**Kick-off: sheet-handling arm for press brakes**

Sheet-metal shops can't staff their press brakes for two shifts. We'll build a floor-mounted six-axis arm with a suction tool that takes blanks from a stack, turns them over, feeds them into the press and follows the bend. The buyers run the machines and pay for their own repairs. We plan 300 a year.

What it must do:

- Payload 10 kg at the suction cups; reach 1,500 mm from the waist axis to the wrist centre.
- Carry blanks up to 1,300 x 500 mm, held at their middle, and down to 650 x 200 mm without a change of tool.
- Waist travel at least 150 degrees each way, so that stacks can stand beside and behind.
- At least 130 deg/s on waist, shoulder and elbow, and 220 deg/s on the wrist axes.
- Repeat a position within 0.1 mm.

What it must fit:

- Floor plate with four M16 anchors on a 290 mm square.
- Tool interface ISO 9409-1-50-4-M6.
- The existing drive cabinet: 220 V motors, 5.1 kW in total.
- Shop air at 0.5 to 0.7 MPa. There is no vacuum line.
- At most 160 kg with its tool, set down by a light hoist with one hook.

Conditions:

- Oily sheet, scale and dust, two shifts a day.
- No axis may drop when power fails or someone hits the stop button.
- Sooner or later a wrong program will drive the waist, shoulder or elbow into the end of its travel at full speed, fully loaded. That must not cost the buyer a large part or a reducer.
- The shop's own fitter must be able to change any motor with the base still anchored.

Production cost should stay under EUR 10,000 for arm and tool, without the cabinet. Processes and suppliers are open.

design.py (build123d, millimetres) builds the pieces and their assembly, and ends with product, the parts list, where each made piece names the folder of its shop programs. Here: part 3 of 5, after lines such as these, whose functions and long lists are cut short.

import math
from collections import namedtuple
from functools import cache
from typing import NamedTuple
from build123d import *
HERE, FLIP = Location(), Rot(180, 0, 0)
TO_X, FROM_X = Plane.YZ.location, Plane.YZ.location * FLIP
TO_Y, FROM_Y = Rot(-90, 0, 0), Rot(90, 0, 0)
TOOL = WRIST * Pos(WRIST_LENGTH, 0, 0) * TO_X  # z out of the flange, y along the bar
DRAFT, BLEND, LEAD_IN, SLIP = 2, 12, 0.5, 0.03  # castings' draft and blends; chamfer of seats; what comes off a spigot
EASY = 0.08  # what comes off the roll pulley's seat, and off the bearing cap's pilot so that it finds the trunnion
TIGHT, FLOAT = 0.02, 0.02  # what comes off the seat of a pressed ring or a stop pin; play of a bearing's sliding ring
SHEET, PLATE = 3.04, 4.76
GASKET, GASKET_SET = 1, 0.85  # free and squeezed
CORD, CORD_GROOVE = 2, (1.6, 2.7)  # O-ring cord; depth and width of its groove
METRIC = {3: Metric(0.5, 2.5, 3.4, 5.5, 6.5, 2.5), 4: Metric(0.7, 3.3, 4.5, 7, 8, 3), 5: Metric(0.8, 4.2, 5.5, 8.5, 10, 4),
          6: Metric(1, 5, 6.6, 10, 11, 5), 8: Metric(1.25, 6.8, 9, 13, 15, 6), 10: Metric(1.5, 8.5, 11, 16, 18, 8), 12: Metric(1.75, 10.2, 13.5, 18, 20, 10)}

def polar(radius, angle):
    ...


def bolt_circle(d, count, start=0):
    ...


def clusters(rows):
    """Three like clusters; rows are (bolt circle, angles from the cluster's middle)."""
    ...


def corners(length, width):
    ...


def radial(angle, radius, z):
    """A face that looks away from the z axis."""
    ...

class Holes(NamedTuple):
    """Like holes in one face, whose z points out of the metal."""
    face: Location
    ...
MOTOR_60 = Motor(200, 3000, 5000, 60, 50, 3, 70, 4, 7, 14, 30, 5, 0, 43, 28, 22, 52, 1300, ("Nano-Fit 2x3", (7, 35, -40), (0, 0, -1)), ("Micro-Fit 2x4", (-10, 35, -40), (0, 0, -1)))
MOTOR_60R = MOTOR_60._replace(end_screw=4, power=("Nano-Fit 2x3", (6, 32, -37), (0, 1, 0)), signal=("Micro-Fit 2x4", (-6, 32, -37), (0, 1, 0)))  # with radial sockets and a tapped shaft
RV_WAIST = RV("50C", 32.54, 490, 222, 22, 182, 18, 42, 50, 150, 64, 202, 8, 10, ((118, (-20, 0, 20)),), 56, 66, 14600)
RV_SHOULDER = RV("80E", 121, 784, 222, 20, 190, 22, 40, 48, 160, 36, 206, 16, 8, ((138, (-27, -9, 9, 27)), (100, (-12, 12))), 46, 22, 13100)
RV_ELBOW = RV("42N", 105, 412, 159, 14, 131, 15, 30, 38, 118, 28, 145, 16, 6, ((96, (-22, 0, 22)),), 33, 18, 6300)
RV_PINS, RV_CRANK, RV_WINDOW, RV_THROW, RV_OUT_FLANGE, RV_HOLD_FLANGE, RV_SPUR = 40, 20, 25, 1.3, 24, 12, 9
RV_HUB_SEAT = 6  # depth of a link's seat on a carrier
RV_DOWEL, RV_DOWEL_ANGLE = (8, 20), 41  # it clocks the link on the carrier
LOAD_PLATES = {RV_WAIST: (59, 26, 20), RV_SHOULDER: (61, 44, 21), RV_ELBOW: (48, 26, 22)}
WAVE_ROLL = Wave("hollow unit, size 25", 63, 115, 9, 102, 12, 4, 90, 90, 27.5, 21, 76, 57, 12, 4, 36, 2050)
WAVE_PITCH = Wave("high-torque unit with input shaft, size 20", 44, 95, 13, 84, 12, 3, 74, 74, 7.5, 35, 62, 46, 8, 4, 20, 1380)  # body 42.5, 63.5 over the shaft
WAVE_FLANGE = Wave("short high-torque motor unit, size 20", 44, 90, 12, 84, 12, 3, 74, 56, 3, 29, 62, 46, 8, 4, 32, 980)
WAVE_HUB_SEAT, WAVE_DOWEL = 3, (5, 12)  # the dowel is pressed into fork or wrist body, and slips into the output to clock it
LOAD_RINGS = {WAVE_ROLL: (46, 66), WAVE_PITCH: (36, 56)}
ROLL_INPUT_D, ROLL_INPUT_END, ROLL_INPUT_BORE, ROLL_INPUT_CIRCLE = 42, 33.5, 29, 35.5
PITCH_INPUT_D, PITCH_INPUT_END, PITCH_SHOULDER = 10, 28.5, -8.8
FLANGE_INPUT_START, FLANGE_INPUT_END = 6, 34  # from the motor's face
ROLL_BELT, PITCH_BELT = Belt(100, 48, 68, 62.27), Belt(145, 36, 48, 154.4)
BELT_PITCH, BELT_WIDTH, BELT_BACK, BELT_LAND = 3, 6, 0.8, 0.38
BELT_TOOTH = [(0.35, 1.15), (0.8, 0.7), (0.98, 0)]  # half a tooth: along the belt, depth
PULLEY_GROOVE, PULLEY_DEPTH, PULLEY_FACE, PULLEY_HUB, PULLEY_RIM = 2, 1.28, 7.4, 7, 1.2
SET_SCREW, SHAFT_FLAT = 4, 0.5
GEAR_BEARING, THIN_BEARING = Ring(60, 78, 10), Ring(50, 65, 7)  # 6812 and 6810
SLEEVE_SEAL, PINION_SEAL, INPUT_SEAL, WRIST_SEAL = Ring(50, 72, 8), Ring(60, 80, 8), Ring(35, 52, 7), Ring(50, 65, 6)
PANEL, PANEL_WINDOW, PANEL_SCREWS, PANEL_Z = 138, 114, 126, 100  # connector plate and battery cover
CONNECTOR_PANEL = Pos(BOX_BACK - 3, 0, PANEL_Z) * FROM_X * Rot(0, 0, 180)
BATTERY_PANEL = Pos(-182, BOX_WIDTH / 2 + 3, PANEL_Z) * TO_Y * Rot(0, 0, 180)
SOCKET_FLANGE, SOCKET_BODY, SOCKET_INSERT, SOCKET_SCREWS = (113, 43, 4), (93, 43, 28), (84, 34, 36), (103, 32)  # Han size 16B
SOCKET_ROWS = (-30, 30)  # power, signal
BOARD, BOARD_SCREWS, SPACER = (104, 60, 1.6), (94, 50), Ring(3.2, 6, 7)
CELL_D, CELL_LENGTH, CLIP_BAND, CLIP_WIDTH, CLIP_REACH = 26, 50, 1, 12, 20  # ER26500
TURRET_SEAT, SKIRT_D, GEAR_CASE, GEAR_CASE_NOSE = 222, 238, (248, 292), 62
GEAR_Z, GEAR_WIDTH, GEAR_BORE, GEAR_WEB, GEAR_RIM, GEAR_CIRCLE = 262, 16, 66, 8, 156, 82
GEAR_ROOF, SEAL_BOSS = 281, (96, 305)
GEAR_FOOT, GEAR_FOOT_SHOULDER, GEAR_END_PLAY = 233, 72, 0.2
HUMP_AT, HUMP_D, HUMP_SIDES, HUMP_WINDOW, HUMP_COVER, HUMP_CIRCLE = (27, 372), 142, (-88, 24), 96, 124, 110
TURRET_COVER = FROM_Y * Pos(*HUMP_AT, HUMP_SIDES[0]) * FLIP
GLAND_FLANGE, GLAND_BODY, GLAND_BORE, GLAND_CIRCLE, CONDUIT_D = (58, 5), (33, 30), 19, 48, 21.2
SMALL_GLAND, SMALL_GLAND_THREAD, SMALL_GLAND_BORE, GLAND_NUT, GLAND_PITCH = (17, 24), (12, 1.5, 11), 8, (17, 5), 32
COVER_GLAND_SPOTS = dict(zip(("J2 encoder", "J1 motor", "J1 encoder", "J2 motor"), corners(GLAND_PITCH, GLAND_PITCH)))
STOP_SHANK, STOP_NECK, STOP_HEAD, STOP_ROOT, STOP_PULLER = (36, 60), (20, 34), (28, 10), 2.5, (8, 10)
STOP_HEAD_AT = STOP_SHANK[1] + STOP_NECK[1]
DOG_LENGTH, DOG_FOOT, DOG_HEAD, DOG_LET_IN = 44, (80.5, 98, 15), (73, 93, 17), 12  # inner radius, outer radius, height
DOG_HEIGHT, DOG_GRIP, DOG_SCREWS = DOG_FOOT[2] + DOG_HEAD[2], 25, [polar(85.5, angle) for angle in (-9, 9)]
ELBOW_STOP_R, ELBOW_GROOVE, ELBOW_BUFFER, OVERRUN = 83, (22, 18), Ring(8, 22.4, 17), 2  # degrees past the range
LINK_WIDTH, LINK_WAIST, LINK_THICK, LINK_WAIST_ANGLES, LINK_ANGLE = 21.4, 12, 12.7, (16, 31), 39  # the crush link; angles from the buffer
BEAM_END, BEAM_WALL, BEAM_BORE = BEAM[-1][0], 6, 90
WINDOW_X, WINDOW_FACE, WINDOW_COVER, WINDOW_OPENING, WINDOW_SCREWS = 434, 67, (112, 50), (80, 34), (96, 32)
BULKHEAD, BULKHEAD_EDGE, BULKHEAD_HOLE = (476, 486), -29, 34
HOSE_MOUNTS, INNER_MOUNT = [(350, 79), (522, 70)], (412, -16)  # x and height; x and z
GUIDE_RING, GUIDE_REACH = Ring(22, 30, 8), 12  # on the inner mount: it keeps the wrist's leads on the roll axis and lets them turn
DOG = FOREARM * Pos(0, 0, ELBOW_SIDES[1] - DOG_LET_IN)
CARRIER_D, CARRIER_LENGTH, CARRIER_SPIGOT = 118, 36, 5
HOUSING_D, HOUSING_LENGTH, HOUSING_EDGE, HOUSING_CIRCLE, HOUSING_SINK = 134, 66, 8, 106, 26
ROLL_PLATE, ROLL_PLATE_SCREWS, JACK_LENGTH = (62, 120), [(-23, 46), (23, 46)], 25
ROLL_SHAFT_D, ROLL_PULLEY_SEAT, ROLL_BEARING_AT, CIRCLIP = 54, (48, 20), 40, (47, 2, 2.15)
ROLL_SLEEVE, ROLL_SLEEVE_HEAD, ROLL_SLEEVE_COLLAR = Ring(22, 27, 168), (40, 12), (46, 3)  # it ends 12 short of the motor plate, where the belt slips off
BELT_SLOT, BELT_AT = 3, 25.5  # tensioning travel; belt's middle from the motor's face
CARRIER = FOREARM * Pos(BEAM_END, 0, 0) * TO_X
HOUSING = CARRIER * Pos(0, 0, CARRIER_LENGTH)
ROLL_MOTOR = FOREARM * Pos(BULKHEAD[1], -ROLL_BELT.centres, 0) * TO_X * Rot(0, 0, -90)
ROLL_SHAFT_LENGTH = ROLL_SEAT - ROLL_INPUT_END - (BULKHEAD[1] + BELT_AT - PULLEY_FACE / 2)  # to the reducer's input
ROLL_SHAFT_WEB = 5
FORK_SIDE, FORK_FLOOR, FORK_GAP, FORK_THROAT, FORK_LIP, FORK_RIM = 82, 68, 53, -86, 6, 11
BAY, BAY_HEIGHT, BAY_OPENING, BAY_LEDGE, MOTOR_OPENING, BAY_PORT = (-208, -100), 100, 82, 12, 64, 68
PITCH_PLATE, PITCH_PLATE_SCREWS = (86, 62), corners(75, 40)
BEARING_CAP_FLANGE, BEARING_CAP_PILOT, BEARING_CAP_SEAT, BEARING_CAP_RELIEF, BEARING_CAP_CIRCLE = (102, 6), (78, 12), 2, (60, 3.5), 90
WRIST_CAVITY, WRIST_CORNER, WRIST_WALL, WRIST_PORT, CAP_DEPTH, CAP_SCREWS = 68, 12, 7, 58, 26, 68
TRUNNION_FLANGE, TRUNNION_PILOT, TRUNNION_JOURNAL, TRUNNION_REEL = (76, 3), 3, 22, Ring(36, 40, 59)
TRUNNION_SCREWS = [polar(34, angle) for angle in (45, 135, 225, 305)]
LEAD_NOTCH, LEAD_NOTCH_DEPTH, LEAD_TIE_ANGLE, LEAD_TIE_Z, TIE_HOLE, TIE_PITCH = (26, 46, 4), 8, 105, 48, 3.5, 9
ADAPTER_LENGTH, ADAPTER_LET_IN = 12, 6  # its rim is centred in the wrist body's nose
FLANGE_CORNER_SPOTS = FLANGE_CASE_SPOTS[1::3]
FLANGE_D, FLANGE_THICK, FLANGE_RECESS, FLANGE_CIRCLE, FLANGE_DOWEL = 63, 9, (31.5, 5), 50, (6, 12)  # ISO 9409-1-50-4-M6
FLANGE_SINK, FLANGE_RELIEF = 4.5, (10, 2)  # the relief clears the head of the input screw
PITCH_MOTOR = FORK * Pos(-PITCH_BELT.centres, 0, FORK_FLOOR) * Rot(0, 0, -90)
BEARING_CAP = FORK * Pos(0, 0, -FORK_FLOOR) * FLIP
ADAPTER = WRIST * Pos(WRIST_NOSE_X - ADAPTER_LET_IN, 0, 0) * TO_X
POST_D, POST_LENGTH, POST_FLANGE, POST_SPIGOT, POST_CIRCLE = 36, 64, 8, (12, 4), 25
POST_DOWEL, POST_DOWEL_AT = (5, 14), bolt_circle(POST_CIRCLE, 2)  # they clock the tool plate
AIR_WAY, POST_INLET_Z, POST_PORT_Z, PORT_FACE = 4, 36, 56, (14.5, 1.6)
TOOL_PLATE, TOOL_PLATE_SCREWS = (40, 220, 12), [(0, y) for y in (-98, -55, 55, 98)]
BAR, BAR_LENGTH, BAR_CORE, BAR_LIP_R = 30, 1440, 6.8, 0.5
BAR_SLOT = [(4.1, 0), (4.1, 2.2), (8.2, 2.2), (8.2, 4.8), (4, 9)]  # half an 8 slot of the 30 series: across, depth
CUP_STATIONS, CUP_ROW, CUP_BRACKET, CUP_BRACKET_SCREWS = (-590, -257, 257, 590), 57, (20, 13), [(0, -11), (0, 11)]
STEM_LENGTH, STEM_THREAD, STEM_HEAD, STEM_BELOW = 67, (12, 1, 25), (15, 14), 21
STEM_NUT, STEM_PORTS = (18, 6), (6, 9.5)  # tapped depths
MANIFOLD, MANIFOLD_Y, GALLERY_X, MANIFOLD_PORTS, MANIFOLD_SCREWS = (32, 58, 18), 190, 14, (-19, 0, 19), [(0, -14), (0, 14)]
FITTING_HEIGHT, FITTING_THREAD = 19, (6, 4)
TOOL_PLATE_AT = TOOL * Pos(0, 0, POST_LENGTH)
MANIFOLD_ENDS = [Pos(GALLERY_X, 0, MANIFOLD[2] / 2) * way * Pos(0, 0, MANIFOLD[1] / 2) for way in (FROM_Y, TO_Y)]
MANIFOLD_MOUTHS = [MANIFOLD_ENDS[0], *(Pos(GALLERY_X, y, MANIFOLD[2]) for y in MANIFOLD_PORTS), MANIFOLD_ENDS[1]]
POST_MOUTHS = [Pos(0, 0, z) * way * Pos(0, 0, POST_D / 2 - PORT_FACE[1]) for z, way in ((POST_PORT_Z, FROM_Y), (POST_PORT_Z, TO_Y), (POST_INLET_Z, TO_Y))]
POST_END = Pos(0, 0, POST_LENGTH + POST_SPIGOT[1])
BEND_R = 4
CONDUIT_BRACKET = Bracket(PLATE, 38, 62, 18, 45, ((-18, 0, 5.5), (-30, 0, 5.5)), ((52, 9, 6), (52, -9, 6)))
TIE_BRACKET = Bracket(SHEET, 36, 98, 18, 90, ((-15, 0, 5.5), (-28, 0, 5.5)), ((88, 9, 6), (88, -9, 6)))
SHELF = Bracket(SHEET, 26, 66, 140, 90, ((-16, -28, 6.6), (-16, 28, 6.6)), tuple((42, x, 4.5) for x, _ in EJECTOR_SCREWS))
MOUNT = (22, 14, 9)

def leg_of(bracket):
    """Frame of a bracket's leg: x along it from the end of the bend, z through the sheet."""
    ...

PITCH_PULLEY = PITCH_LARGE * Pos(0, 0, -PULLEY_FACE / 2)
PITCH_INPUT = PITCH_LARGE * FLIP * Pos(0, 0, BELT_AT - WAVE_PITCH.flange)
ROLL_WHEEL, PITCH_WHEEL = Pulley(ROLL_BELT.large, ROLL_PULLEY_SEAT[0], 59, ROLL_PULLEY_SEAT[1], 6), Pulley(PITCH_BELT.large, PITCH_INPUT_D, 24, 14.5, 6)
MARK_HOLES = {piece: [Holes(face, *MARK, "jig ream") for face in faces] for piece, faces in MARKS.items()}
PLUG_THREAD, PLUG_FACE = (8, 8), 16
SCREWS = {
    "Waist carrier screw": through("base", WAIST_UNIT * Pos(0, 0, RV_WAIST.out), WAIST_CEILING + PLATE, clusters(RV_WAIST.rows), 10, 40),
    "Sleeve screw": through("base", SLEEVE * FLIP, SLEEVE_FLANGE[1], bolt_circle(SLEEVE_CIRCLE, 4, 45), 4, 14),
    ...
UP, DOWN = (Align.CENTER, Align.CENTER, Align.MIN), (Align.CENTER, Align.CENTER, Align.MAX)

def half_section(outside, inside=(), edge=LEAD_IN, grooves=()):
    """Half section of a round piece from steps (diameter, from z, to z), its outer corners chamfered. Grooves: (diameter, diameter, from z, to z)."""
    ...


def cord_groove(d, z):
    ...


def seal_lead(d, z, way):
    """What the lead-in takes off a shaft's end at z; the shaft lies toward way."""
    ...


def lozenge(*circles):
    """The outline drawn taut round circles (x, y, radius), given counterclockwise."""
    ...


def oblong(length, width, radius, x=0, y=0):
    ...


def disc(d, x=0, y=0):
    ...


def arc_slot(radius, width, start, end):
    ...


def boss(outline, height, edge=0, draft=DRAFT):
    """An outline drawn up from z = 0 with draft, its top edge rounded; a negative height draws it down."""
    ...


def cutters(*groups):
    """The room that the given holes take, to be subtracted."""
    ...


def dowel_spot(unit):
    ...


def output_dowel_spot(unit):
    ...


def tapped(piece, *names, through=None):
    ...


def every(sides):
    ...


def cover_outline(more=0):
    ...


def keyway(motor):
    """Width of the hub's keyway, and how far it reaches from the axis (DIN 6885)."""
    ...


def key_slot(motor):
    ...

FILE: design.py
def stop_pin_blank():
    with BuildPart() as pin:
        revolve(half_section([(STOP_SHANK[0] + TIGHT, 0, STOP_SHANK[1]), (STOP_NECK[0], 0, STOP_HEAD_AT), (STOP_HEAD[0], STOP_HEAD_AT, STOP_HEAD_AT + STOP_HEAD[1])]), Axis.Z)
        fillet(pin.edges().filter_by(GeomType.CIRCLE).group_by(SortBy.RADIUS)[0], STOP_ROOT)
    return pin.part


def make_stop_pin():
    with BuildPart() as pin:
        add(stop_pin_blank())
        add(cutters(Holes(Pos(0, 0, STOP_HEAD_AT + STOP_HEAD[1]), *STOP_PULLER, "tap")), mode=Mode.SUBTRACT)
    return pin.part


def crush_link_flat():
    """The origin is on the elbow's axis, and the buffer on x."""
    with BuildSketch() as flat:
        add(arc_slot(ELBOW_STOP_R, LINK_WIDTH, 0, LINK_ANGLE))
        with Locations((ELBOW_STOP_R, 0)):
            Rectangle(2 * LINK_WIDTH, ELBOW_BUFFER.d, mode=Mode.SUBTRACT)
        for side in (1, -1):
            add(arc_slot(ELBOW_STOP_R + side * ELBOW_GROOVE[0] / 2, ELBOW_GROOVE[0] - LINK_WAIST, *LINK_WAIST_ANGLES), mode=Mode.SUBTRACT)
    return flat.sketch


CRUSH_LINK_HOLES = [Holes(Pos(0, 0, LINK_THICK), METRIC[4].clear, LINK_THICK, "drill", [polar(ELBOW_STOP_R, LINK_ANGLE)])]


def make_crush_link():
    return flat_piece(crush_link_flat(), LINK_THICK, CRUSH_LINK_HOLES)


STOP_DOG_HOLES = [SCREWS["Dog screw"].sunk(DOG, DOG_HEIGHT - DOG_GRIP), SCREWS["Dog screw"].clear(DOG)]


def dog_outline(inner, outer):
    with BuildSketch() as outline:
        Circle(outer)
        Circle(inner, mode=Mode.SUBTRACT)
        Rectangle(outer + 1, DOG_LENGTH, align=(Align.MIN, Align.CENTER), mode=Mode.INTERSECT)
        fillet(outline.vertices(), 1)
    return outline.sketch


def make_stop_dog():
    """The origin is on the elbow's axis. The head reaches in over the reducer's screws."""
    with BuildPart() as dog:
        extrude(dog_outline(*DOG_FOOT[:2]), amount=DOG_FOOT[2])
        extrude(Pos(0, 0, DOG_FOOT[2]) * dog_outline(*DOG_HEAD[:2]), amount=DOG_HEAD[2])
        add(cutters(*STOP_DOG_HOLES), mode=Mode.SUBTRACT)
    return dog.part


# ---------------------------------------------------------------- roll joint
# The reducer's input carries one end of the shaft. One bearing takes the belt's pull at the other, and slides in the carrier.
BEARING_CARRIER_HOLES = [SCREWS["Roll housing screw"].clear(CARRIER)._replace(face=Pos(0, 0, CARRIER_LENGTH), depth=CARRIER_LENGTH)]


def make_bearing_carrier():
    low, high = -CARRIER_SPIGOT, CARRIER_LENGTH + CARRIER_SPIGOT
    with BuildPart() as carrier:
        revolve(half_section([(BEAM_BORE - SLIP, low, high), (CARRIER_D, 0, CARRIER_LENGTH)], [(THIN_BEARING.d + FLOAT, low, high)]), Axis.Z)
        add(cutters(*BEARING_CARRIER_HOLES), mode=Mode.SUBTRACT)
    return carrier.part


ROLL_HOUSING_HOLES = [SCREWS["Roll housing screw"].sunk(HOUSING, HOUSING_SINK), SCREWS["Roll housing screw"].clear(HOUSING)._replace(depth=HOUSING_LENGTH - HOUSING_SINK), *tapped(HOUSING, "Roll case screw")]


def make_roll_housing():
    with BuildPart() as housing:
        Cylinder(HOUSING_D / 2, HOUSING_LENGTH, align=UP)
        fillet(housing.edges().filter_by(GeomType.CIRCLE), HOUSING_EDGE)
        Cylinder(WAVE_ROLL.back_d / 2, HOUSING_LENGTH, align=UP, mode=Mode.SUBTRACT)
        chamfer(housing.edges(Select.LAST).filter_by(GeomType.CIRCLE), LEAD_IN)
        add(cutters(*ROLL_HOUSING_HOLES, *MARK_HOLES["Roll housing"]), mode=Mode.SUBTRACT)
    return housing.part


def set_screw_z(pulley):
    return pulley.length - PULLEY_HUB / 2


def set_screw_places(pulley):
    """Tops of the two set screws, whose points stand on the shaft's flats."""
    return [Rot(0, 0, turn) * Pos(pulley.bore / 2 - SHAFT_FLAT + pulley.screw_length, 0, set_screw_z(pulley)) * TO_X for turn in (0, 90)]


def shaft_flats(pulley):
    with BuildPart() as flats:
        with Locations((0, 0, set_screw_z(pulley))), PolarLocations(pulley.bore / 2 - SHAFT_FLAT, 2, angular_range=180):
            Box(1, 0.5 * pulley.bore, 7, align=(Align.MIN, Align.CENTER, Align.CENTER))
    return flats.part


ROLL_SHAFT_BORE = 42
ROLL_SHAFT_HOLES = [Holes(Pos(0, 0, ROLL_SHAFT_LENGTH), METRIC[3].clear, ROLL_SHAFT_WEB, "drill", bolt_circle(ROLL_INPUT_CIRCLE, 6))]


def make_roll_shaft():
    shoulder, end = ROLL_BEARING_AT + THIN_BEARING.width, ROLL_SHAFT_LENGTH + 5
    with BuildPart() as shaft:
        revolve(half_section([(ROLL_PULLEY_SEAT[0] - EASY, 0, ROLL_PULLEY_SEAT[1]), (THIN_BEARING.bore + 0.01, ROLL_PULLEY_SEAT[1], shoulder), (ROLL_SHAFT_D, shoulder, end)],
                             [(ROLL_SHAFT_BORE, 0, ROLL_SHAFT_LENGTH - ROLL_SHAFT_WEB), (ROLL_INPUT_BORE, 0, end), (ROLL_INPUT_D, ROLL_SHAFT_LENGTH, end)],
                             grooves=[(CIRCLIP[0], ROLL_SHAFT_D, ROLL_BEARING_AT - CIRCLIP[2], ROLL_BEARING_AT)]), Axis.Z)  # groove for DIN 471 50 x 2
        add(shaft_flats(ROLL_WHEEL), mode=Mode.SUBTRACT)
        add(cutters(*ROLL_SHAFT_HOLES), mode=Mode.SUBTRACT)
    return shaft.part


def make_roll_sleeve():
    with BuildPart() as sleeve:
        revolve(half_section([(ROLL_SLEEVE.d, -ROLL_SLEEVE.width, 0), (ROLL_SLEEVE_COLLAR[0], 0, ROLL_SLEEVE_COLLAR[1]), (ROLL_SLEEVE_HEAD[0] + 0.06, 0, ROLL_SLEEVE_HEAD[1])],
                             [(ROLL_SLEEVE.bore, -ROLL_SLEEVE.width, ROLL_SLEEVE_HEAD[1])], 0.8), Axis.Z)
    return sleeve.part


def pulley_d(teeth):
    return round(teeth * BELT_PITCH / math.pi - 2 * BELT_LAND, 2)


def pulley_grooves(teeth):
    with BuildSketch() as grooves:
        with PolarLocations(pulley_d(teeth) / 2, teeth):
            SlotOverall(2 * PULLEY_DEPTH, PULLEY_GROOVE)
    return grooves.sketch


def set_screw_holes(pulley):
    return [Holes(Rot(0, 0, turn) * Pos(pulley.hub / 2, 0, set_screw_z(pulley)) * TO_X, SET_SCREW, (pulley.hub - pulley.bore) / 2 + 1, "tap through") for turn in (0, 90)]


def driven_pulley_blank(pulley):
    with BuildPart() as blank:
        revolve(half_section([(pulley_d(pulley.teeth), 0, PULLEY_FACE), (pulley.hub, PULLEY_FACE, pulley.length)], [(pulley.bore, 0, pulley.length)], 0.3), Axis.Z)
    return blank.part


def driven_pulley(pulley):
    with BuildPart() as wheel:
        add(driven_pulley_blank(pulley))
        extrude(pulley_grooves(pulley.teeth), amount=PULLEY_FACE, mode=Mode.SUBTRACT)
        add(cutters(*set_screw_holes(pulley)), mode=Mode.SUBTRACT)
    return wheel.part


def make_roll_pulley():
    return driven_pulley(ROLL_WHEEL)


def make_pitch_pulley():
    return driven_pulley(PITCH_WHEEL)


# ---------------------------------------------------------------- wrist
TRUNNION_HOLES = [Holes(FLIP, METRIC[3].clear, TRUNNION_FLANGE[1], "drill", [(x, -y) for x, y in TRUNNION_SCREWS])]
LEAD_NOTCH_FACE = radial(180, TRUNNION_REEL.d / 2, TRUNNION_REEL.width)
LEAD_TIE_HOLES = [Holes(radial(LEAD_TIE_ANGLE, TRUNNION_REEL.d / 2, LEAD_TIE_Z), TIE_HOLE, 4, "drill", bolt_circle(TIE_PITCH, 2, 90))]


def trunnion_blank(stock=0):
    with BuildPart() as trunnion:
        revolve(half_section([(WRIST_PORT - SLIP, -TRUNNION_PILOT, 0), (TRUNNION_FLANGE[0], 0, TRUNNION_FLANGE[1]), (THIN_BEARING.bore - FLOAT + 2 * stock, 0, TRUNNION_JOURNAL), (TRUNNION_REEL.d, 0, TRUNNION_REEL.width)],
                             [(TRUNNION_REEL.bore, -TRUNNION_PILOT, TRUNNION_REEL.width)]), Axis.Z)
    return trunnion.part


def lead_notch():
    return LEAD_NOTCH_FACE * Pos(0, 0, -LEAD_NOTCH_DEPTH) * oblong(*LEAD_NOTCH)


def make_trunnion():
    with BuildPart() as trunnion:
        add(trunnion_blank())
        extrude(lead_notch(), amount=LEAD_NOTCH_DEPTH + 1, mode=Mode.SUBTRACT)
        add(cutters(*TRUNNION_HOLES, *LEAD_TIE_HOLES), mode=Mode.SUBTRACT)
    return trunnion.part


BEARING_CAP_HOLES = [SCREWS["Bearing cap screw"].clear(BEARING_CAP)]


def make_bearing_cap():
    """It holds the trunnion's bearing and seal, and slides off with them."""
    low, high = -BEARING_CAP_PILOT[1], BEARING_CAP_FLANGE[1]
    with BuildPart() as cap:
        revolve(half_section([(BEARING_CAP_PILOT[0] - EASY, low, 0), (BEARING_CAP_FLANGE[0], 0, high)],
                             [(THIN_BEARING.d - TIGHT, low, BEARING_CAP_SEAT), (BEARING_CAP_RELIEF[0], low, BEARING_CAP_RELIEF[1]), (TRUNNION_REEL.d + 2, low, high)]), Axis.Z)
        add(cutters(*BEARING_CAP_HOLES), mode=Mode.SUBTRACT)
    return cap.part


MOTOR_ADAPTER_HOLES = [SCREWS["Flange case screw"].clear(ADAPTER)._replace(face=FLIP, depth=ADAPTER_LENGTH), Holes(FLIP, WAVE_FLANGE.screw, ADAPTER_LENGTH, "tap through", FLANGE_CORNER_SPOTS),
                       *tapped(ADAPTER, "Flange motor screw", through=ADAPTER_LENGTH)]


def make_motor_adapter():
    with BuildPart() as adapter:
        revolve(half_section([(WAVE_FLANGE.d - SLIP, 0, ADAPTER_LENGTH)],
                             [(MOTOR_60R.pilot, 0, ADAPTER_LENGTH), (WAVE_FLANGE.back_d, ADAPTER_LENGTH - WAVE_FLANGE.back - 0.5, ADAPTER_LENGTH)]), Axis.Z)
        add(cutters(*MOTOR_ADAPTER_HOLES), mode=Mode.SUBTRACT)
    return adapter.part


FLANGE_DOWEL_AT = [(FLANGE_CIRCLE / 2, 0)]
TOOL_FLANGE_HOLES = [SCREWS["Tool flange screw"].sunk(TOOL, FLANGE_SINK), SCREWS["Tool flange screw"].clear(TOOL), *tapped(TOOL, "Post screw", through=FLANGE_THICK), Holes(HERE, FLANGE_DOWEL[0], 6, "ream", FLANGE_DOWEL_AT)]


def make_tool_flange():
    with BuildPart() as flange:
        revolve(half_section([(FLANGE_D - SLIP, -FLANGE_THICK, 0), (WAVE_FLANGE.bore - SLIP, -FLANGE_THICK - WAVE_HUB_SEAT, -FLANGE_THICK)], [(FLANGE_RECESS[0], -FLANGE_RECESS[1], 0)]), Axis.Z)
        with Locations((0, 0, -FLANGE_THICK - WAVE_HUB_SEAT)):
            Cylinder(FLANGE_RELIEF[0] / 2, FLANGE_RELIEF[1], align=UP, mode=Mode.SUBTRACT)
        add(cutters(*TOOL_FLANGE_HOLES, *MARK_HOLES["Tool flange"]), mode=Mode.SUBTRACT)
    return flange.part


# ---------------------------------------------------------------- sheet metal
def flat_piece(outline, thickness, holes=()):
    with BuildPart() as plate:
        extrude(outline, amount=thickness, dir=(0, 0, 1))
        if holes:
            add(cutters(*holes), mode=Mode.SUBTRACT)
    return plate.part


def pierced(outline, screws, *openings):
    """An outline with the holes of its screws and the given openings."""
    with BuildSketch() as flat:
        add(outline)
        with Locations(SCREWS[screws].spots):
            Circle(METRIC[SCREWS[screws].size].clear / 2, mode=Mode.SUBTRACT)
        for opening in openings:
            add(opening, mode=Mode.SUBTRACT)
    return flat.sketch


def connector_plate_flat():
    return pierced(oblong(PANEL, PANEL, 6), "Connector plate screw", *(oblong(SOCKET_INSERT[0] + 2, SOCKET_INSERT[1] + 2, 2, 0, y) for y in SOCKET_ROWS))


def battery_cover_flat():
    return pierced(oblong(PANEL, PANEL, 6), "Battery cover screw")


def turret_cover_flat():
    return pierced(disc(HUMP_COVER), "Turret cover screw", *(disc(SMALL_GLAND_THREAD[0] + 0.3, *spot) for spot in COVER_GLAND_SPOTS.values()))


def window_cover_flat():
    return pierced(oblong(*WINDOW_COVER, 9), "Window screw")


def gasket_flat():
    return pierced(cover_outline(0.5), "Belt cover screw", cover_outline(-FORK_RIM))


def load_plate_flat(unit):
    radius, width, half = LOAD_PLATES[unit]
    with BuildSketch() as flat:
        add(arc_slot(radius, width, -half, half))
        with Locations([polar(d / 2, angle) for d, angles in unit.rows for angle in angles]):
            Circle(METRIC[10].clear / 2, mode=Mode.SUBTRACT)
    return flat.sketch


def load_ring_flat(unit, screws):
    bore, d = LOAD_RINGS[unit]
    return pierced(disc(d), screws, disc(bore))


def motor_plate_flat(outline, screws, *openings):
    """The motor's pilot at the origin; the slots run along the belt."""
    with BuildSketch() as flat:
        add(outline)
        Circle(MOTOR_60.pilot / 2 + 0.2, mode=Mode.SUBTRACT)
        with Locations(SCREWS[screws].spots):
            SlotCenterToCenter(BELT_SLOT, METRIC[SCREWS[screws].size].clear, rotation=90, mode=Mode.SUBTRACT)
        for opening in openings:
            add(opening, mode=Mode.SUBTRACT)
    return flat.sketch


def roll_motor_plate_flat():
    notch = oblong(BULKHEAD_HOLE - 1, 60, 16, 0, ROLL_BELT.centres + 12)  # for the cables
    return motor_plate_flat(oblong(*ROLL_PLATE, 5, 0, (ROLL_PLATE[1] - MOTOR_60.frame) / 2), "Roll plate screw", notch)


def pitch_motor_plate_flat():
    return motor_plate_flat(oblong(*PITCH_PLATE, 6), "Pitch plate screw")


def cup_bracket_flat():
    middle, end = CUP_BRACKET
    with BuildSketch() as flat:
        add(lozenge((CUP_ROW, 0, end), (0, 0, middle), (-CUP_ROW, 0, end), (0, 0, middle)))
        with Locations(CUP_BRACKET_SCREWS):
            Circle(METRIC[6].clear / 2, mode=Mode.SUBTRACT)
        with PolarLocations(CUP_ROW, 2):
            Circle(STEM_THREAD[0] / 2 + 0.25, mode=Mode.SUBTRACT)
    return flat.sketch


CONNECTOR_PLATE_HOLES = tapped(CONNECTOR_PANEL, "Socket screw", "Earth screw", through=PLATE)
BATTERY_COVER_HOLES = tapped(BATTERY_PANEL, "Board screw", "Cell clip screw", through=PLATE)
TURRET_COVER_HOLES = tapped(TURRET_COVER, "Turret earth screw", through=PLATE)
ROLL_MOTOR_PLATE_HOLES = tapped(ROLL_MOTOR, "Roll motor screw", through=PLATE)
PITCH_MOTOR_PLATE_HOLES = tapped(PITCH_MOTOR, "Pitch motor screw", through=PLATE)


def make_connector_plate():
    return flat_piece(connector_plate_flat(), PLATE, CONNECTOR_PLATE_HOLES)


def make_battery_cover():
    return flat_piece(battery_cover_flat(), PLATE, BATTERY_COVER_HOLES)


def make_turret_cover():
    return flat_piece(turret_cover_flat(), PLATE, TURRET_COVER_HOLES)


def make_window_cover():
    return flat_piece(window_cover_flat(), SHEET)


def make_cover_gasket():
    return flat_piece(gasket_flat(), GASKET)


def make_waist_load_plate():
    return flat_piece(load_plate_flat(RV_WAIST), PLATE)


def make_shoulder_load_plate():
    return flat_piece(load_plate_flat(RV_SHOULDER), PLATE)


def make_elbow_load_plate():
    return flat_piece(load_plate_flat(RV_ELBOW), PLATE)


def make_roll_load_ring():
    return flat_piece(load_ring_flat(WAVE_ROLL, "Fork screw"), SHEET)


def make_pitch_load_ring():
    return flat_piece(load_ring_flat(WAVE_PITCH, "Wrist screw"), SHEET)


def make_roll_motor_plate():
    return flat_piece(roll_motor_plate_flat(), PLATE, ROLL_MOTOR_PLATE_HOLES)


def make_pitch_motor_plate():
    return flat_piece(pitch_motor_plate_flat(), PLATE, PITCH_MOTOR_PLATE_HOLES)


def make_cup_bracket():
    return flat_piece(cup_bracket_flat(), PLATE)


def flange_outline(length, width, holes):
    """A bracket's foot (negative length) or leg, with its far corners rounded."""
    with BuildSketch() as flange:
        with Locations((length / 2, 0)):
            Rectangle(abs(length), width)
        fillet(flange.vertices().filter_by(lambda v: abs(v.X) > 1), 3)
        for x, y, d in holes:
            with Locations((x, y)):
                Circle(d / 2, mode=Mode.SUBTRACT)
    return flange.sketch


def bent_bracket(bracket):
    with BuildPart() as bent:
        extrude(flange_outline(-bracket.foot, bracket.width, bracket.foot_holes), amount=bracket.thick)
        revolve(bent.faces().sort_by(Axis.X)[-1], Axis((0, 0, BEND_R + bracket.thick), (0, -1, 0)), bracket.angle)
        extrude(leg_of(bracket) * flange_outline(bracket.leg, bracket.width, bracket.leg_holes), amount=bracket.thick)
    return bent.part


def make_conduit_bracket():
    return bent_bracket(CONDUIT_BRACKET)


def make_tie_bracket():
    return bent_bracket(TIE_BRACKET)


def make_ejector_shelf():
    return bent_bracket(SHELF)


def make_battery_board():
    with BuildPart() as board:
        Box(*BOARD, align=UP)
        with Locations(corners(*BOARD_SCREWS)):
            Hole(SPACER.bore / 2)
    return board.part


# ---------------------------------------------------------------- tool
def air_port(mouth, depth):
    """Spot face, passage and thread for a push-in fitting."""
    return [Holes(mouth * Pos(0, 0, PORT_FACE[1]), *PORT_FACE, "sink"), Holes(mouth, AIR_WAY, depth, "drill"), Holes(mouth, FITTING_THREAD[0], STEM_PORTS[0], "tap")]


TOOL_POST_HOLES = {"flange": [SCREWS["Post screw"].clear(TOOL)._replace(face=FLIP), Holes(FLIP, FLANGE_DOWEL[0] + 0.1, POST_FLANGE, "drill", FLANGE_DOWEL_AT)],
                   "end": [*tapped(TOOL, "Tool plate screw"), Holes(POST_END, METRIC[6].core, POST_END.position.Z - POST_INLET_Z + 3, "sink"), Holes(POST_END, 6, 9, "tap"),
                           Holes(Pos(0, 0, POST_LENGTH), POST_DOWEL[0], POST_DOWEL[1] / 2, "ream", POST_DOWEL_AT)],
                   "far port": air_port(POST_MOUTHS[0], POST_D / 2 - 2),
                   "near port": [holes for mouth in POST_MOUTHS[1:] for holes in air_port(mouth, POST_D / 2 - 2)]}

def post_blank():
    with BuildPart() as post:
        revolve(half_section([(FLANGE_RECESS[0] - SLIP, 1 - FLANGE_RECESS[1], 0), (FLANGE_D, 0, POST_FLANGE), (POST_D, 0, POST_LENGTH), (POST_SPIGOT[0] - SLIP, 0, POST_LENGTH + POST_SPIGOT[1])]), Axis.Z)
    return post.part


def make_tool_post():
    with BuildPart() as post:
        add(post_blank())
        add(cutters(*every(TOOL_POST_HOLES)), mode=Mode.SUBTRACT)
    return post.part


def tool_plate_outline():
    return oblong(*TOOL_PLATE[:2], 5)


TOOL_PLATE_TOP = Pos(0, 0, TOOL_PLATE[2])
TOOL_PLATE_HOLES = [Holes(TOOL_PLATE_TOP, POST_SPIGOT[0], TOOL_PLATE[2], "ream"), SCREWS["Tool plate screw"].sunk(TOOL_PLATE_AT, 6), SCREWS["Tool plate screw"].clear(TOOL_PLATE_AT),
                    SCREWS["Bar screw"].clear(TOOL_PLATE_AT)._replace(face=TOOL_PLATE_TOP), Holes(TOOL_PLATE_TOP, POST_DOWEL[0] + SLIP, TOOL_PLATE[2], "ream", POST_DOWEL_AT)]


def make_tool_plate():
    with BuildPart() as plate:
        extrude(tool_plate_outline(), amount=TOOL_PLATE[2], dir=(0, 0, 1))
        add(cutters(*TOOL_PLATE_HOLES), mode=Mode.SUBTRACT)
    return plate.part


def bar_section():
    with BuildSketch() as section:
        RectangleRounded(BAR, BAR, 2)
        Circle(BAR_CORE / 2, mode=Mode.SUBTRACT)
        with PolarLocations(BAR / 2, 4):
            Polygon(*[(-depth, y) for y, depth in BAR_SLOT], *[(-depth, -y) for y, depth in reversed(BAR_SLOT)], align=None, mode=Mode.SUBTRACT)
        fillet(section.vertices().filter_by(lambda v: math.isclose(min(abs(v.X), abs(v.Y)), BAR_SLOT[0][0])), BAR_LIP_R)
    return section.sketch


def make_tool_bar():
    with BuildPart() as bar:
        extrude(bar_section(), amount=BAR_LENGTH / 2, both=True)
    return bar.part


def manifold_outline():
    return oblong(*MANIFOLD[:2], 2, GALLERY_X / 2)


MANIFOLD_TOP = Pos(0, 0, MANIFOLD[2])
MANIFOLD_HOLES = [Holes(MANIFOLD_TOP, METRIC[6].sink, MANIFOLD[2] - TOOL_PLATE[2], "sink", MANIFOLD_SCREWS), Holes(Pos(0, 0, TOOL_PLATE[2]), METRIC[6].clear, TOOL_PLATE[2], "drill", MANIFOLD_SCREWS)]
MANIFOLD_WAYS = [Holes(mouth, METRIC[6].core, MANIFOLD[1] / 2 if mouth in MANIFOLD_ENDS else MANIFOLD[2] / 2, "drill") for mouth in MANIFOLD_MOUTHS]


def make_manifold():
    with BuildPart() as block:
        extrude(manifold_outline(), amount=MANIFOLD[2])
        add(cutters(*MANIFOLD_HOLES), mode=Mode.SUBTRACT)
        add(cutters(MANIFOLD_WAYS[0]._replace(depth=MANIFOLD[1]), *(way._replace(d=FITTING_THREAD[0], depth=STEM_PORTS[0], kind="tap") for way in MANIFOLD_WAYS[1:-1])), mode=Mode.SUBTRACT)
        add(cutters(*(Holes(end, FITTING_THREAD[0], STEM_PORTS[0], "tap through") for end in MANIFOLD_ENDS)), mode=Mode.SUBTRACT)
    return block.part


# ---------------------------------------------------------------- bought: servo motors
def tube(bore, d, low, high, edge=0):
    with BuildPart() as ring:
        revolve(half_section([(d, low, high)], [(bore, low, high)] * (bore > 0), edge), Axis.Z)
    return ring.part


def motor_stations(motor):
    """Where the stator's frame, the brake's housing and the encoder's cap end."""
    stator = -motor.flange - motor.stator
    return stator, stator - motor.brake, stator - motor.brake - motor.cap


@cache
def make_motor_frame(motor):
    stator, brake, cap = motor_stations(motor)
    size, corner, seam = motor.frame, bolt_circle(motor.circle, 4, 45), 0.6
    with BuildPart() as frame:
        with BuildSketch(Plane.XY.offset(-motor.flange)):
            Rectangle(size, size)
            with PolarLocations(motor.circle / 2 + size / 4, 4, 45):  # ways for the screws
                SlotCenterToCenter(size / 2, METRIC[motor.screw].head + 0.09 * size - 2, mode=Mode.SUBTRACT)
        extrude(amount=brake + motor.flange)
        extrude(oblong(size, size, 0.08 * size), amount=-motor.flange)
        with Locations(corner):
            Cylinder(METRIC[motor.screw].clear / 2, motor.flange, align=DOWN, mode=Mode.SUBTRACT)
        with BuildSketch(Plane.XY.offset(stator)):  # seam of the brake's housing
            Rectangle(size + 2, size + 2)
            Rectangle(size - seam, size - seam, mode=Mode.SUBTRACT)
        extrude(amount=seam, mode=Mode.SUBTRACT)
        add(tube(0, motor.pilot - SLIP, -1, motor.spigot, 0.3))
        add(Pos(0, 0, brake) * boss(disc(motor.cap_d), -motor.cap, 0.04 * size, 1))
        for plug, (x, y, z), way in (motor.power, motor.signal):
            if plug[1].isdigit():  # round socket
                with Locations(Pos(x, y, z) * TO_Y):
                    Cylinder(int(plug[1:3]) / 2, 26, align=DOWN)
            else:
                with Locations((x, y - 3 * way[1], z - 6 * way[2])):
                    Box(0.275 * size if size < 80 else 18, 6 if way[1] else 2 * y - size + 1, 12)
        revolve(half_section([(0.88 * size, brake + 0.1 * size, -motor.flange - 2), (motor.shaft + 6.1, cap + 3, motor.spigot), (motor.cap_d - 6, cap + 3, brake)], edge=0), Axis.Z, mode=Mode.SUBTRACT)
    return frame.part


@cache
def make_motor_stator(motor):
    return tube(0.5 * motor.frame, 0.88 * motor.frame, motor_stations(motor)[0] + 2, -motor.flange - 2, 0.03 * motor.frame)


@cache
def make_motor_brake(motor):
    stator, brake, _ = motor_stations(motor)
    return tube(motor.shaft + 8, 0.88 * motor.frame, brake + 0.1 * motor.frame, stator - 6, LEAD_IN)


@cache
def make_motor_encoder(motor):
    _, brake, cap = motor_stations(motor)
    with BuildPart() as encoder:  # its board, on three posts, and the sensor chip
        add(tube(0, motor.cap_d - 8, brake - 11.6, brake - 10))
        with Locations((0, 0, brake - 10)):
            Box(6, 6, 1, align=UP)
            with PolarLocations(motor.cap_d / 2 - 7, 3):
                Cylinder(2, 10, align=UP)
    return encoder.part


@cache
def make_motor_rotor(motor):
    stator, brake, _ = motor_stations(motor)
    with BuildPart() as rotor:  # shaft, magnets and brake disc
        revolve(half_section([(motor.shaft - 0.01, 0, motor.shaft_length), (motor.shaft + 6, brake - 8, motor.spigot + 1), (0.5 * motor.frame - 1, stator + 4, -motor.flange - 4),
                              (0.7 * motor.frame, stator - 5.7, stator - 2)], edge=0.3), Axis.Z)
        with BuildSketch(Plane.YZ):
            with Locations((0, 0.6 * motor.shaft_length)):
                SlotOverall(0.64 * motor.shaft_length, motor.key - 0.02, rotation=90)
        extrude(amount=keyway(motor)[1] - 0.3)
        if motor.end_screw:
            with Locations((0, 0, motor.shaft_length)):
                Hole(motor.end_screw / 2, 2.5 * motor.end_screw)
    return rotor.part


# ---------------------------------------------------------------- bought: RV reducers
def rv_discs(unit):
    """The room of the cycloidal discs, between the carrier's two flanges."""
    return RV_HOLD_FLANGE - unit.back - 2, unit.out - RV_OUT_FLANGE


def rv_cords(unit):
    """Diameter and height of the case's and the carrier's O-rings."""
    return (unit.pilot, -unit.back / 2), (unit.hub, unit.out - RV_HUB_SEAT / 2 + 0.2)


def make_rv_case(unit):
    low, high = rv_discs(unit)
    with BuildPart() as case:
        revolve(half_section([(unit.pilot - SLIP, -unit.back, unit.front), (unit.d, 0, unit.flange)], [(unit.hub + 0.6, -unit.back, unit.front)], grooves=[cord_groove(*rv_cords(unit)[0])]), Axis.Z)
        with Locations((0, 0, low + 1)), PolarLocations(unit.hub / 2 + 0.5, RV_PINS):
            Cylinder(unit.hub / 60, high - low - 2, align=UP)
        with Locations(bolt_circle(unit.circle, unit.count, 180 / unit.count)):
            Cylinder(METRIC[unit.screw].clear / 2, unit.flange, align=UP, mode=Mode.SUBTRACT)
    return case.part


def make_rv_carrier(unit):
    low, high = rv_discs(unit)
    with BuildPart() as carrier:
        revolve(half_section([(unit.hub - SLIP, high, unit.out)], [(unit.bore, high, unit.out)], grooves=[cord_groove(*rv_cords(unit)[1])]), Axis.Z)
        with Locations((0, 0, low)), PolarLocations(unit.crank, 3):  # posts
            Cylinder(RV_WINDOW / 2 - RV_THROW, high - low, align=UP)
        add(tube(unit.bore, unit.hub - SLIP, low - RV_HOLD_FLANGE, low))
        with PolarLocations(unit.crank, 3, 60):
            Hole(RV_CRANK / 2)
        with Locations((0, 0, unit.out)), Locations(clusters(unit.rows)):
            Hole(5, RV_OUT_FLANGE - 3)
        with Locations((*dowel_spot(unit), unit.out)):
            Hole(RV_DOWEL[0] / 2, RV_DOWEL[1] / 2)
    return carrier.part


def make_waist_carrier():
    """Its upper flange holds the centre gear's lower bearing."""
    with BuildPart() as carrier:
        add(make_rv_carrier(RV_WAIST))
        with Locations((0, 0, TURRET_SEAT - GEAR_FOOT)):
            Cylinder((GEAR_BEARING.d + FLOAT) / 2, GEAR_BEARING.width, align=DOWN, mode=Mode.SUBTRACT)
            Cylinder(GEAR_FOOT_SHOULDER / 2, GEAR_BEARING.width, mode=Mode.SUBTRACT)
    return carrier.part


def make_rv_gears(unit):
    low, high = rv_discs(unit)
    thick, spur_at = (high - low - 3) / 2, -unit.back - 4 - RV_SPUR
    with BuildPart() as gears:
        for k, side in enumerate((1, -1)):
            with BuildSketch(Plane.XY.offset(low + 1 + k * (thick + 1))):
                with Locations((side * RV_THROW, 0)):
                    Circle(unit.hub / 2 - 4)
                    with PolarLocations(unit.hub / 2 - 3.5, RV_PINS - 1):
                        Circle(unit.hub / 55, mode=Mode.SUBTRACT)
                Circle(unit.bore / 2 + 1, mode=Mode.SUBTRACT)
                with PolarLocations(unit.crank, 3):
                    Circle(RV_WINDOW / 2, mode=Mode.SUBTRACT)
            extrude(amount=thick)
        with Locations((0, 0, spur_at)), PolarLocations(unit.crank, 3, 60):
            Cylinder(RV_CRANK / 2, unit.out - 8 - spur_at, align=UP)
            Cylinder(unit.crank - unit.pinion / 2 - 0.3, RV_SPUR, align=UP)
    return gears.part


def make_input_gear(unit, motor, seal, end):
    """Supplied with the reducer, bored and keyed for the motor; the origin is the motor's."""
    start = motor.spigot + 1
    with BuildPart() as gear:
        revolve(half_section([(seal.bore, start, motor.shaft_length + 3), (unit.pinion, start, end)], [(motor.shaft, start, motor.shaft_length), (METRIC[motor.end_screw].clear, start, end)]), Axis.Z)
        add(seal_lead(seal.bore, start, 1), mode=Mode.SUBTRACT)
        extrude(key_slot(motor), amount=motor.shaft_length, mode=Mode.SUBTRACT)
    return gear.part


def make_centre_pinion():
    """The waist reducer's hollow input; the centre gear sits on z = 0."""
    low, shoulder = GEAR_FOOT - GEAR_Z, GEAR_ROOF - GEAR_Z
    with BuildPart() as pinion:
        revolve(half_section([(RV_WAIST.pinion, low + GEAR_BEARING.width, -8), (GEAR_CIRCLE + 12, -8, 0), (GEAR_BORE - SLIP, 0, shoulder), (GEAR_BEARING.bore + 0.01, low, shoulder + GEAR_BEARING.width)],
                             [(SLEEVE_SEAL.bore + 3, low, shoulder + GEAR_BEARING.width)]), Axis.Z)
        with Locations(bolt_circle(GEAR_CIRCLE, 6)):
            Hole(2.5, 8)
    return pinion.part


# ---------------------------------------------------------------- bought: strain wave units
def make_wave_housing(unit):
    front = unit.out - WAVE_HUB_SEAT - 1
    with BuildPart() as housing:
        revolve(half_section([(unit.back_d - SLIP, -unit.back, 0), (unit.d, 0, unit.flange), (unit.body - SLIP, 0, front)], [(unit.bore, -unit.back, 2), (unit.hub + 0.9, 2, front)]), Axis.Z)
        with Locations(bolt_circle(unit.circle, unit.count, 180 / unit.count)):
            Cylinder(METRIC[unit.screw].clear / 2, unit.flange, align=UP, mode=Mode.SUBTRACT)
    return housing.part


def make_wave_output(unit):
    with BuildPart() as output:
        add(tube(unit.bore, unit.hub - SLIP, 2.3, unit.out, LEAD_IN))
        with Locations((0, 0, unit.out)), Locations(bolt_circle(unit.out_circle, unit.out_count, 180 / unit.out_count)):
            Hole(unit.out_screw / 2, 3 * unit.out_screw)
        if unit in LOAD_RINGS:
            with Locations((*output_dowel_spot(unit), unit.out)):
                Hole((WAVE_DOWEL[0] + SLIP) / 2, WAVE_DOWEL[1] / 2 + 1.5)
    return output.part


def make_roll_input():
    with BuildPart() as shaft:
        revolve(half_section([(ROLL_INPUT_D - SLIP, -ROLL_INPUT_END, -WAVE_ROLL.back - 0.4), (WAVE_ROLL.bore - 0.9, -ROLL_INPUT_END, WAVE_ROLL.out - 2)], [(ROLL_INPUT_BORE, -ROLL_INPUT_END, WAVE_ROLL.out)]), Axis.Z)
        with Locations((0, 0, -ROLL_INPUT_END)), Locations(bolt_circle(ROLL_INPUT_CIRCLE, 6)):
            Cylinder(1.5, 6, align=UP, mode=Mode.SUBTRACT)
    return shaft.part


def make_pitch_input():
    with BuildPart() as shaft:
        revolve(half_section([(PITCH_INPUT_D - SLIP, -PITCH_INPUT_END, 0), (WAVE_PITCH.bore - 0.9, PITCH_SHOULDER, WAVE_PITCH.out - 4)]), Axis.Z)
        add(PITCH_INPUT.inverse() * PITCH_PULLEY * shaft_flats(PITCH_WHEEL), mode=Mode.SUBTRACT)
    return shaft.part


def make_flange_input():
    """The wave generator's hub; the origin is the motor's."""
    with BuildPart() as hub:
        revolve(half_section([(WAVE_FLANGE.bore - 0.9, FLANGE_INPUT_START, FLANGE_INPUT_END)],
                             [(MOTOR_60R.shaft, 0, MOTOR_60R.shaft_length), (METRIC[MOTOR_60R.end_screw].clear, 0, FLANGE_INPUT_END)], 0.3), Axis.Z)
        extrude(key_slot(MOTOR_60R), amount=MOTOR_60R.shaft_length, mode=Mode.SUBTRACT)
    return hub.part


# ---------------------------------------------------------------- bought: belts and motor pulleys
def make_belt(belt):
    """The motor's pulley turns about the origin, the driven one about x = centres."""
    r1, r2 = (teeth * BELT_PITCH / (2 * math.pi) for teeth in (belt.small, belt.large))
    lean = math.asin((r1 - r2) / belt.centres)
    run, wrap = belt.centres * math.cos(lean), r2 * (math.pi - 2 * lean)
    sin, cos = math.sin(lean), math.cos(lean)

    def point(s, h):  # s along the loop, h outside the pitch line
        if s < run:
            return (r1 + h) * sin + s * cos, (r1 + h) * cos - s * sin
        if s < run + wrap:
            turn = math.pi / 2 - lean - (s - run) / r2
            return belt.centres + (r2 + h) * math.cos(turn), (r2 + h) * math.sin(turn)
        if (s := s - run - wrap) < run:
            return belt.centres + (r2 + h) * sin - s * cos, -(r2 + h) * cos - s * sin
        turn = lean - math.pi / 2 - (s - run) / r1
        return (r1 + h) * math.cos(turn), (r1 + h) * math.sin(turn)

    tooth = [(-along, depth) for along, depth in reversed(BELT_TOOTH)] + BELT_TOOTH
    teeth = Wire.make_polygon([point((k + 0.5) * BELT_PITCH + along, -BELT_LAND - depth) for k in range(belt.teeth) for along, depth in tooth])
    back = lozenge((0, 0, r1 + BELT_BACK), (belt.centres, 0, r2 + BELT_BACK))
    with BuildPart() as loop:
        extrude(Pos(0, 0, -BELT_WIDTH / 2) * Face(back.wire(), [teeth]), amount=BELT_WIDTH, dir=(0, 0, 1))
    return loop.part


MOTOR_PULLEY_SCREW = Pos(keyway(MOTOR_60)[1] - 0.3 + 5, 0, -PULLEY_FACE / 2 - PULLEY_RIM - PULLEY_HUB / 2) * TO_X


def make_motor_pulley(teeth):
    d, rim = pulley_d(teeth), PULLEY_FACE / 2 + PULLEY_RIM
    with BuildPart() as pulley:
        Cylinder(d / 2, PULLEY_FACE)
        extrude(pulley_grooves(teeth), amount=PULLEY_FACE, both=True, mode=Mode.SUBTRACT)
        with Locations([(0, 0, side * (rim - PULLEY_RIM / 2)) for side in (1, -1)]):
            Cylinder(d / 2 + 2.5, PULLEY_RIM)
        with Locations((0, 0, -rim)):
            Cylinder(MOTOR_60.shaft, PULLEY_HUB, align=DOWN)
        Hole(MOTOR_60.shaft / 2)
        extrude(key_slot(MOTOR_60), amount=rim + PULLEY_HUB, both=True, mode=Mode.SUBTRACT)
        with Locations(MOTOR_PULLEY_SCREW):
            Hole(SET_SCREW / 2, 6)
    return pulley.part


# ---------------------------------------------------------------- bought: bearings, seals, fasteners
def ball_row(size, play=0):
    return tube(0.78 * size.bore + 0.22 * size.d - 2 * play, size.d - 1, 0.25 * size.width - play, 0.75 * size.width + play)


@cache
def make_inner_ring(size):
    with BuildPart() as ring:
        add(tube(size.bore, 0.65 * size.bore + 0.35 * size.d, 0, size.width, 0.3))
        add(ball_row(size, SLIP), mode=Mode.SUBTRACT)
    return ring.part


@cache
def make_outer_ring(size):
    """With its balls and shields, which fill the room down to the inner ring"""
    with BuildPart() as ring:
        add(tube(0.35 * size.bore + 0.65 * size.d, size.d, 0, size.width, 0.3))
        add(tube(0.65 * size.bore + 0.35 * size.d + 0.06, size.d - 1, 0.5, size.width - 0.5))
        add(ball_row(size))
    return ring.part


def make_lip_seal(size):
    """Drawn as fitted; the air side lies on z = 0."""
    r, room, w = size.bore / 2, (size.d - size.bore) / 2, size.width
    case = [(0.93, 0), (1, 0.1), (1, 0.9), (0.93, 1), (0.76, 1), (0.72, 0.95), (0.72, 0.28)]
    lip = [(0.3, 0.28), (0.25, 0.42), (0.36, 0.56), (0.36, 0.88), (0.23, 0.95), (0, 0.72), (0.2, 0.28), (0.22, 0)]
    with BuildPart() as seal:
        with BuildSketch(Plane.XZ):
            Polygon(*[(r + a * room, b * w) for a, b in case], *[(r + a * w, b * w) for a, b in lip], align=None)
        revolve(axis=Axis.Z)
    return seal.part


def make_o_ring(seat_d):
    with BuildPart() as ring:
        Torus(seat_d / 2 - CORD_GROOVE[0] + CORD / 2, CORD / 2)
    return ring.part


def hexagon(flats):
    with BuildSketch() as outline:
        RegularPolygon(flats / 2, 6, major_radius=False)
    return outline.sketch


@cache
def make_screw(size, length, washer=None):
    with BuildPart() as screw:
        Cylinder(METRIC[size].head / 2, size, align=UP)
        Cylinder(size / 2, length, align=DOWN)
        chamfer([screw.edges().sort_by(Axis.Z)[end] for end in (0, -1)], min(0.1 * size, 0.6))
        extrude(Pos(0, 0, size) * hexagon(METRIC[size].key), amount=-0.55 * size, mode=Mode.SUBTRACT)
        if washer:
            Cylinder(washer.d / 2, washer.width, align=DOWN)
    return screw.part


@cache
def make_hexagon_screw(size, length):
    with BuildPart() as screw:
        extrude(hexagon(1.6 * size), amount=0.7 * size)
        Cylinder(size / 2, length, align=DOWN)
        chamfer(screw.edges().sort_by(Axis.Z)[0], 0.1 * size)
    return screw.part


@cache
def make_set_screw(length, size=SET_SCREW):
    with BuildPart() as screw:
        add(tube(0, size, -length, 0, 0.4))
        extrude(hexagon(size / 2), amount=-2, mode=Mode.SUBTRACT)
    return screw.part


@cache
def make_dowel(size):
    return tube(0, size[0] + 0.015, 0, size[1], 0.6)


@cache
def make_ring(size):
    return tube(size.bore, size.d, 0, size.width)


def make_circlip():
    with BuildPart() as clip:
        with BuildSketch():
            with Locations((-0.8, 0)):
                Circle(CIRCLIP[0] / 2 + 4)
            with Locations([polar(CIRCLIP[0] / 2 + 3.4, side * 12) for side in (1, -1)]):
                Circle(3.5)
                Circle(1.25, mode=Mode.SUBTRACT)
            Circle(CIRCLIP[0] / 2, mode=Mode.SUBTRACT)
            Rectangle(CIRCLIP[0], 5, align=(Align.MIN, Align.CENTER), mode=Mode.SUBTRACT)
        extrude(amount=CIRCLIP[1])
    return clip.part


@cache
def make_grease_plug():
    with BuildPart() as plug:
        revolve(half_section([(PLUG_THREAD[0], -PLUG_THREAD[1], 0), (12, 0, 3)]), Axis.Z)
        extrude(Pos(0, 0, 3) * hexagon(4), amount=-4, mode=Mode.SUBTRACT)
    return plug.part


def make_bay_plug():
    with BuildPart() as plug:
        revolve(half_section([(BAY_PORT + 6, 0, 2), (BAY_PORT + 1.4, -9, 0)], [(BAY_PORT - 5, -9, 0)]), Axis.Z)
    return plug.part


# ---------------------------------------------------------------- bought: electrics and air
@cache
def make_socket_housing():
    with BuildPart() as housing:
        extrude(oblong(*SOCKET_FLANGE[:2], 4), amount=SOCKET_FLANGE[2])
        extrude(oblong(*SOCKET_BODY[:2], 5), amount=SOCKET_BODY[2])
        for side in (1, -1):  # latches
            with BuildSketch(Plane.XZ):
                with Locations((side * 30, SOCKET_BODY[2] - 6)):
                    SlotCenterToCenter(20, 10, rotation=90 - side * 30)
            extrude(amount=SOCKET_BODY[1] / 2 + 3, both=True)
        with Locations((0, 0, SOCKET_BODY[2])):
            Box(SOCKET_FLANGE[0], SOCKET_BODY[1] + 1, 20, align=UP, mode=Mode.SUBTRACT)
        Box(*SOCKET_INSERT[:2], 2 * SOCKET_BODY[2], mode=Mode.SUBTRACT)
        with Locations(corners(*SOCKET_SCREWS)):
            Hole(METRIC[4].clear / 2)
    return housing.part


@cache
def make_socket_insert():
    with BuildPart() as insert:
        with Locations((0, 0, SOCKET_BODY[2] + 2)):
            Box(*SOCKET_INSERT, align=DOWN)
            with GridLocations(7, 7, 10, 4):
                Hole(1.3, 8)
    return insert.part


@cache
def make_gland():
    with BuildPart() as gland:
        revolve(half_section([(GLAND_FLANGE[0], 0, GLAND_FLANGE[1]), (GLAND_BODY[0], 0, GLAND_BODY[1])], [(GLAND_BORE, 0, 8), (CONDUIT_D, 8, GLAND_BODY[1])], 1), Axis.Z)
        with Locations(bolt_circle(GLAND_CIRCLE, 4, 45)):
            Hole(METRIC[4].clear / 2)
    return gland.part


@cache
def make_small_gland(grips):
    (flats, height), (thread, _, length) = SMALL_GLAND, SMALL_GLAND_THREAD
    with BuildPart() as gland:
        revolve(half_section([(thread, -length, 0), (flats - 1, 0, height)], edge=1), Axis.Z)
        extrude(hexagon(flats), amount=GLAND_NUT[1])
        with Locations((0, 0, height)):
            Hole(grips / 2, height / 2)
        with Locations((0, 0, height / 2)):
            Cylinder(SMALL_GLAND_BORE / 2, height, align=DOWN, mode=Mode.SUBTRACT)
    return gland.part


@cache
def make_gland_nut():
    with BuildPart() as nut:
        extrude(hexagon(GLAND_NUT[0]), amount=GLAND_NUT[1])
        Hole(SMALL_GLAND_THREAD[0] / 2)
    return nut.part


def make_cable_guide():
    """The leads run along x through its ring."""
    with BuildPart() as guide:
        extrude(oblong(GUIDE_REACH + MOUNT[1], MOUNT[1], 3, GUIDE_REACH / 2), amount=4)
        with Locations((0, 0, 4)):
            CounterBoreHole(METRIC[4].clear / 2, METRIC[4].sink / 2, 2)
        add(Pos(GUIDE_REACH, 0, -INNER_MOUNT[1]) * TO_X * tube(GUIDE_RING.bore, GUIDE_RING.d, -GUIDE_RING.width / 2, GUIDE_RING.width / 2, 1.5))
    return guide.part


@cache
def make_tie_mount():
    with BuildPart() as mount:
        extrude(oblong(*MOUNT[:2], 5), amount=MOUNT[2])
        with Locations((0, 0, MOUNT[2])):
            CounterBoreHole(METRIC[4].clear / 2, METRIC[4].sink / 2, MOUNT[2] - 2)
        with Locations((7, 0, MOUNT[2] - 3.5)):  # the tie's slot
            Box(4.5, MOUNT[1], 2, mode=Mode.SUBTRACT)
    return mount.part


@cache
def make_cell():
    return tube(0, CELL_D, -CELL_LENGTH / 2, CELL_LENGTH / 2, 1)


@cache
def make_cell_clip():
    """The cell lies along x; the screw is toward -y."""
    with BuildPart() as clip:
        with BuildSketch(Plane.YZ):
            Rectangle(CLIP_REACH + 6, 2 * CLIP_BAND, align=(Align.MAX, Align.MIN))
            with Locations((0, CELL_D / 2 + CLIP_BAND + 0.2)):
                Circle(CELL_D / 2 + CLIP_BAND)
                Circle(CELL_D / 2, mode=Mode.SUBTRACT)
        extrude(amount=CLIP_WIDTH / 2, both=True)
        with Locations((0, -CLIP_REACH, 0)):
            Hole(METRIC[4].clear / 2)
    return clip.part
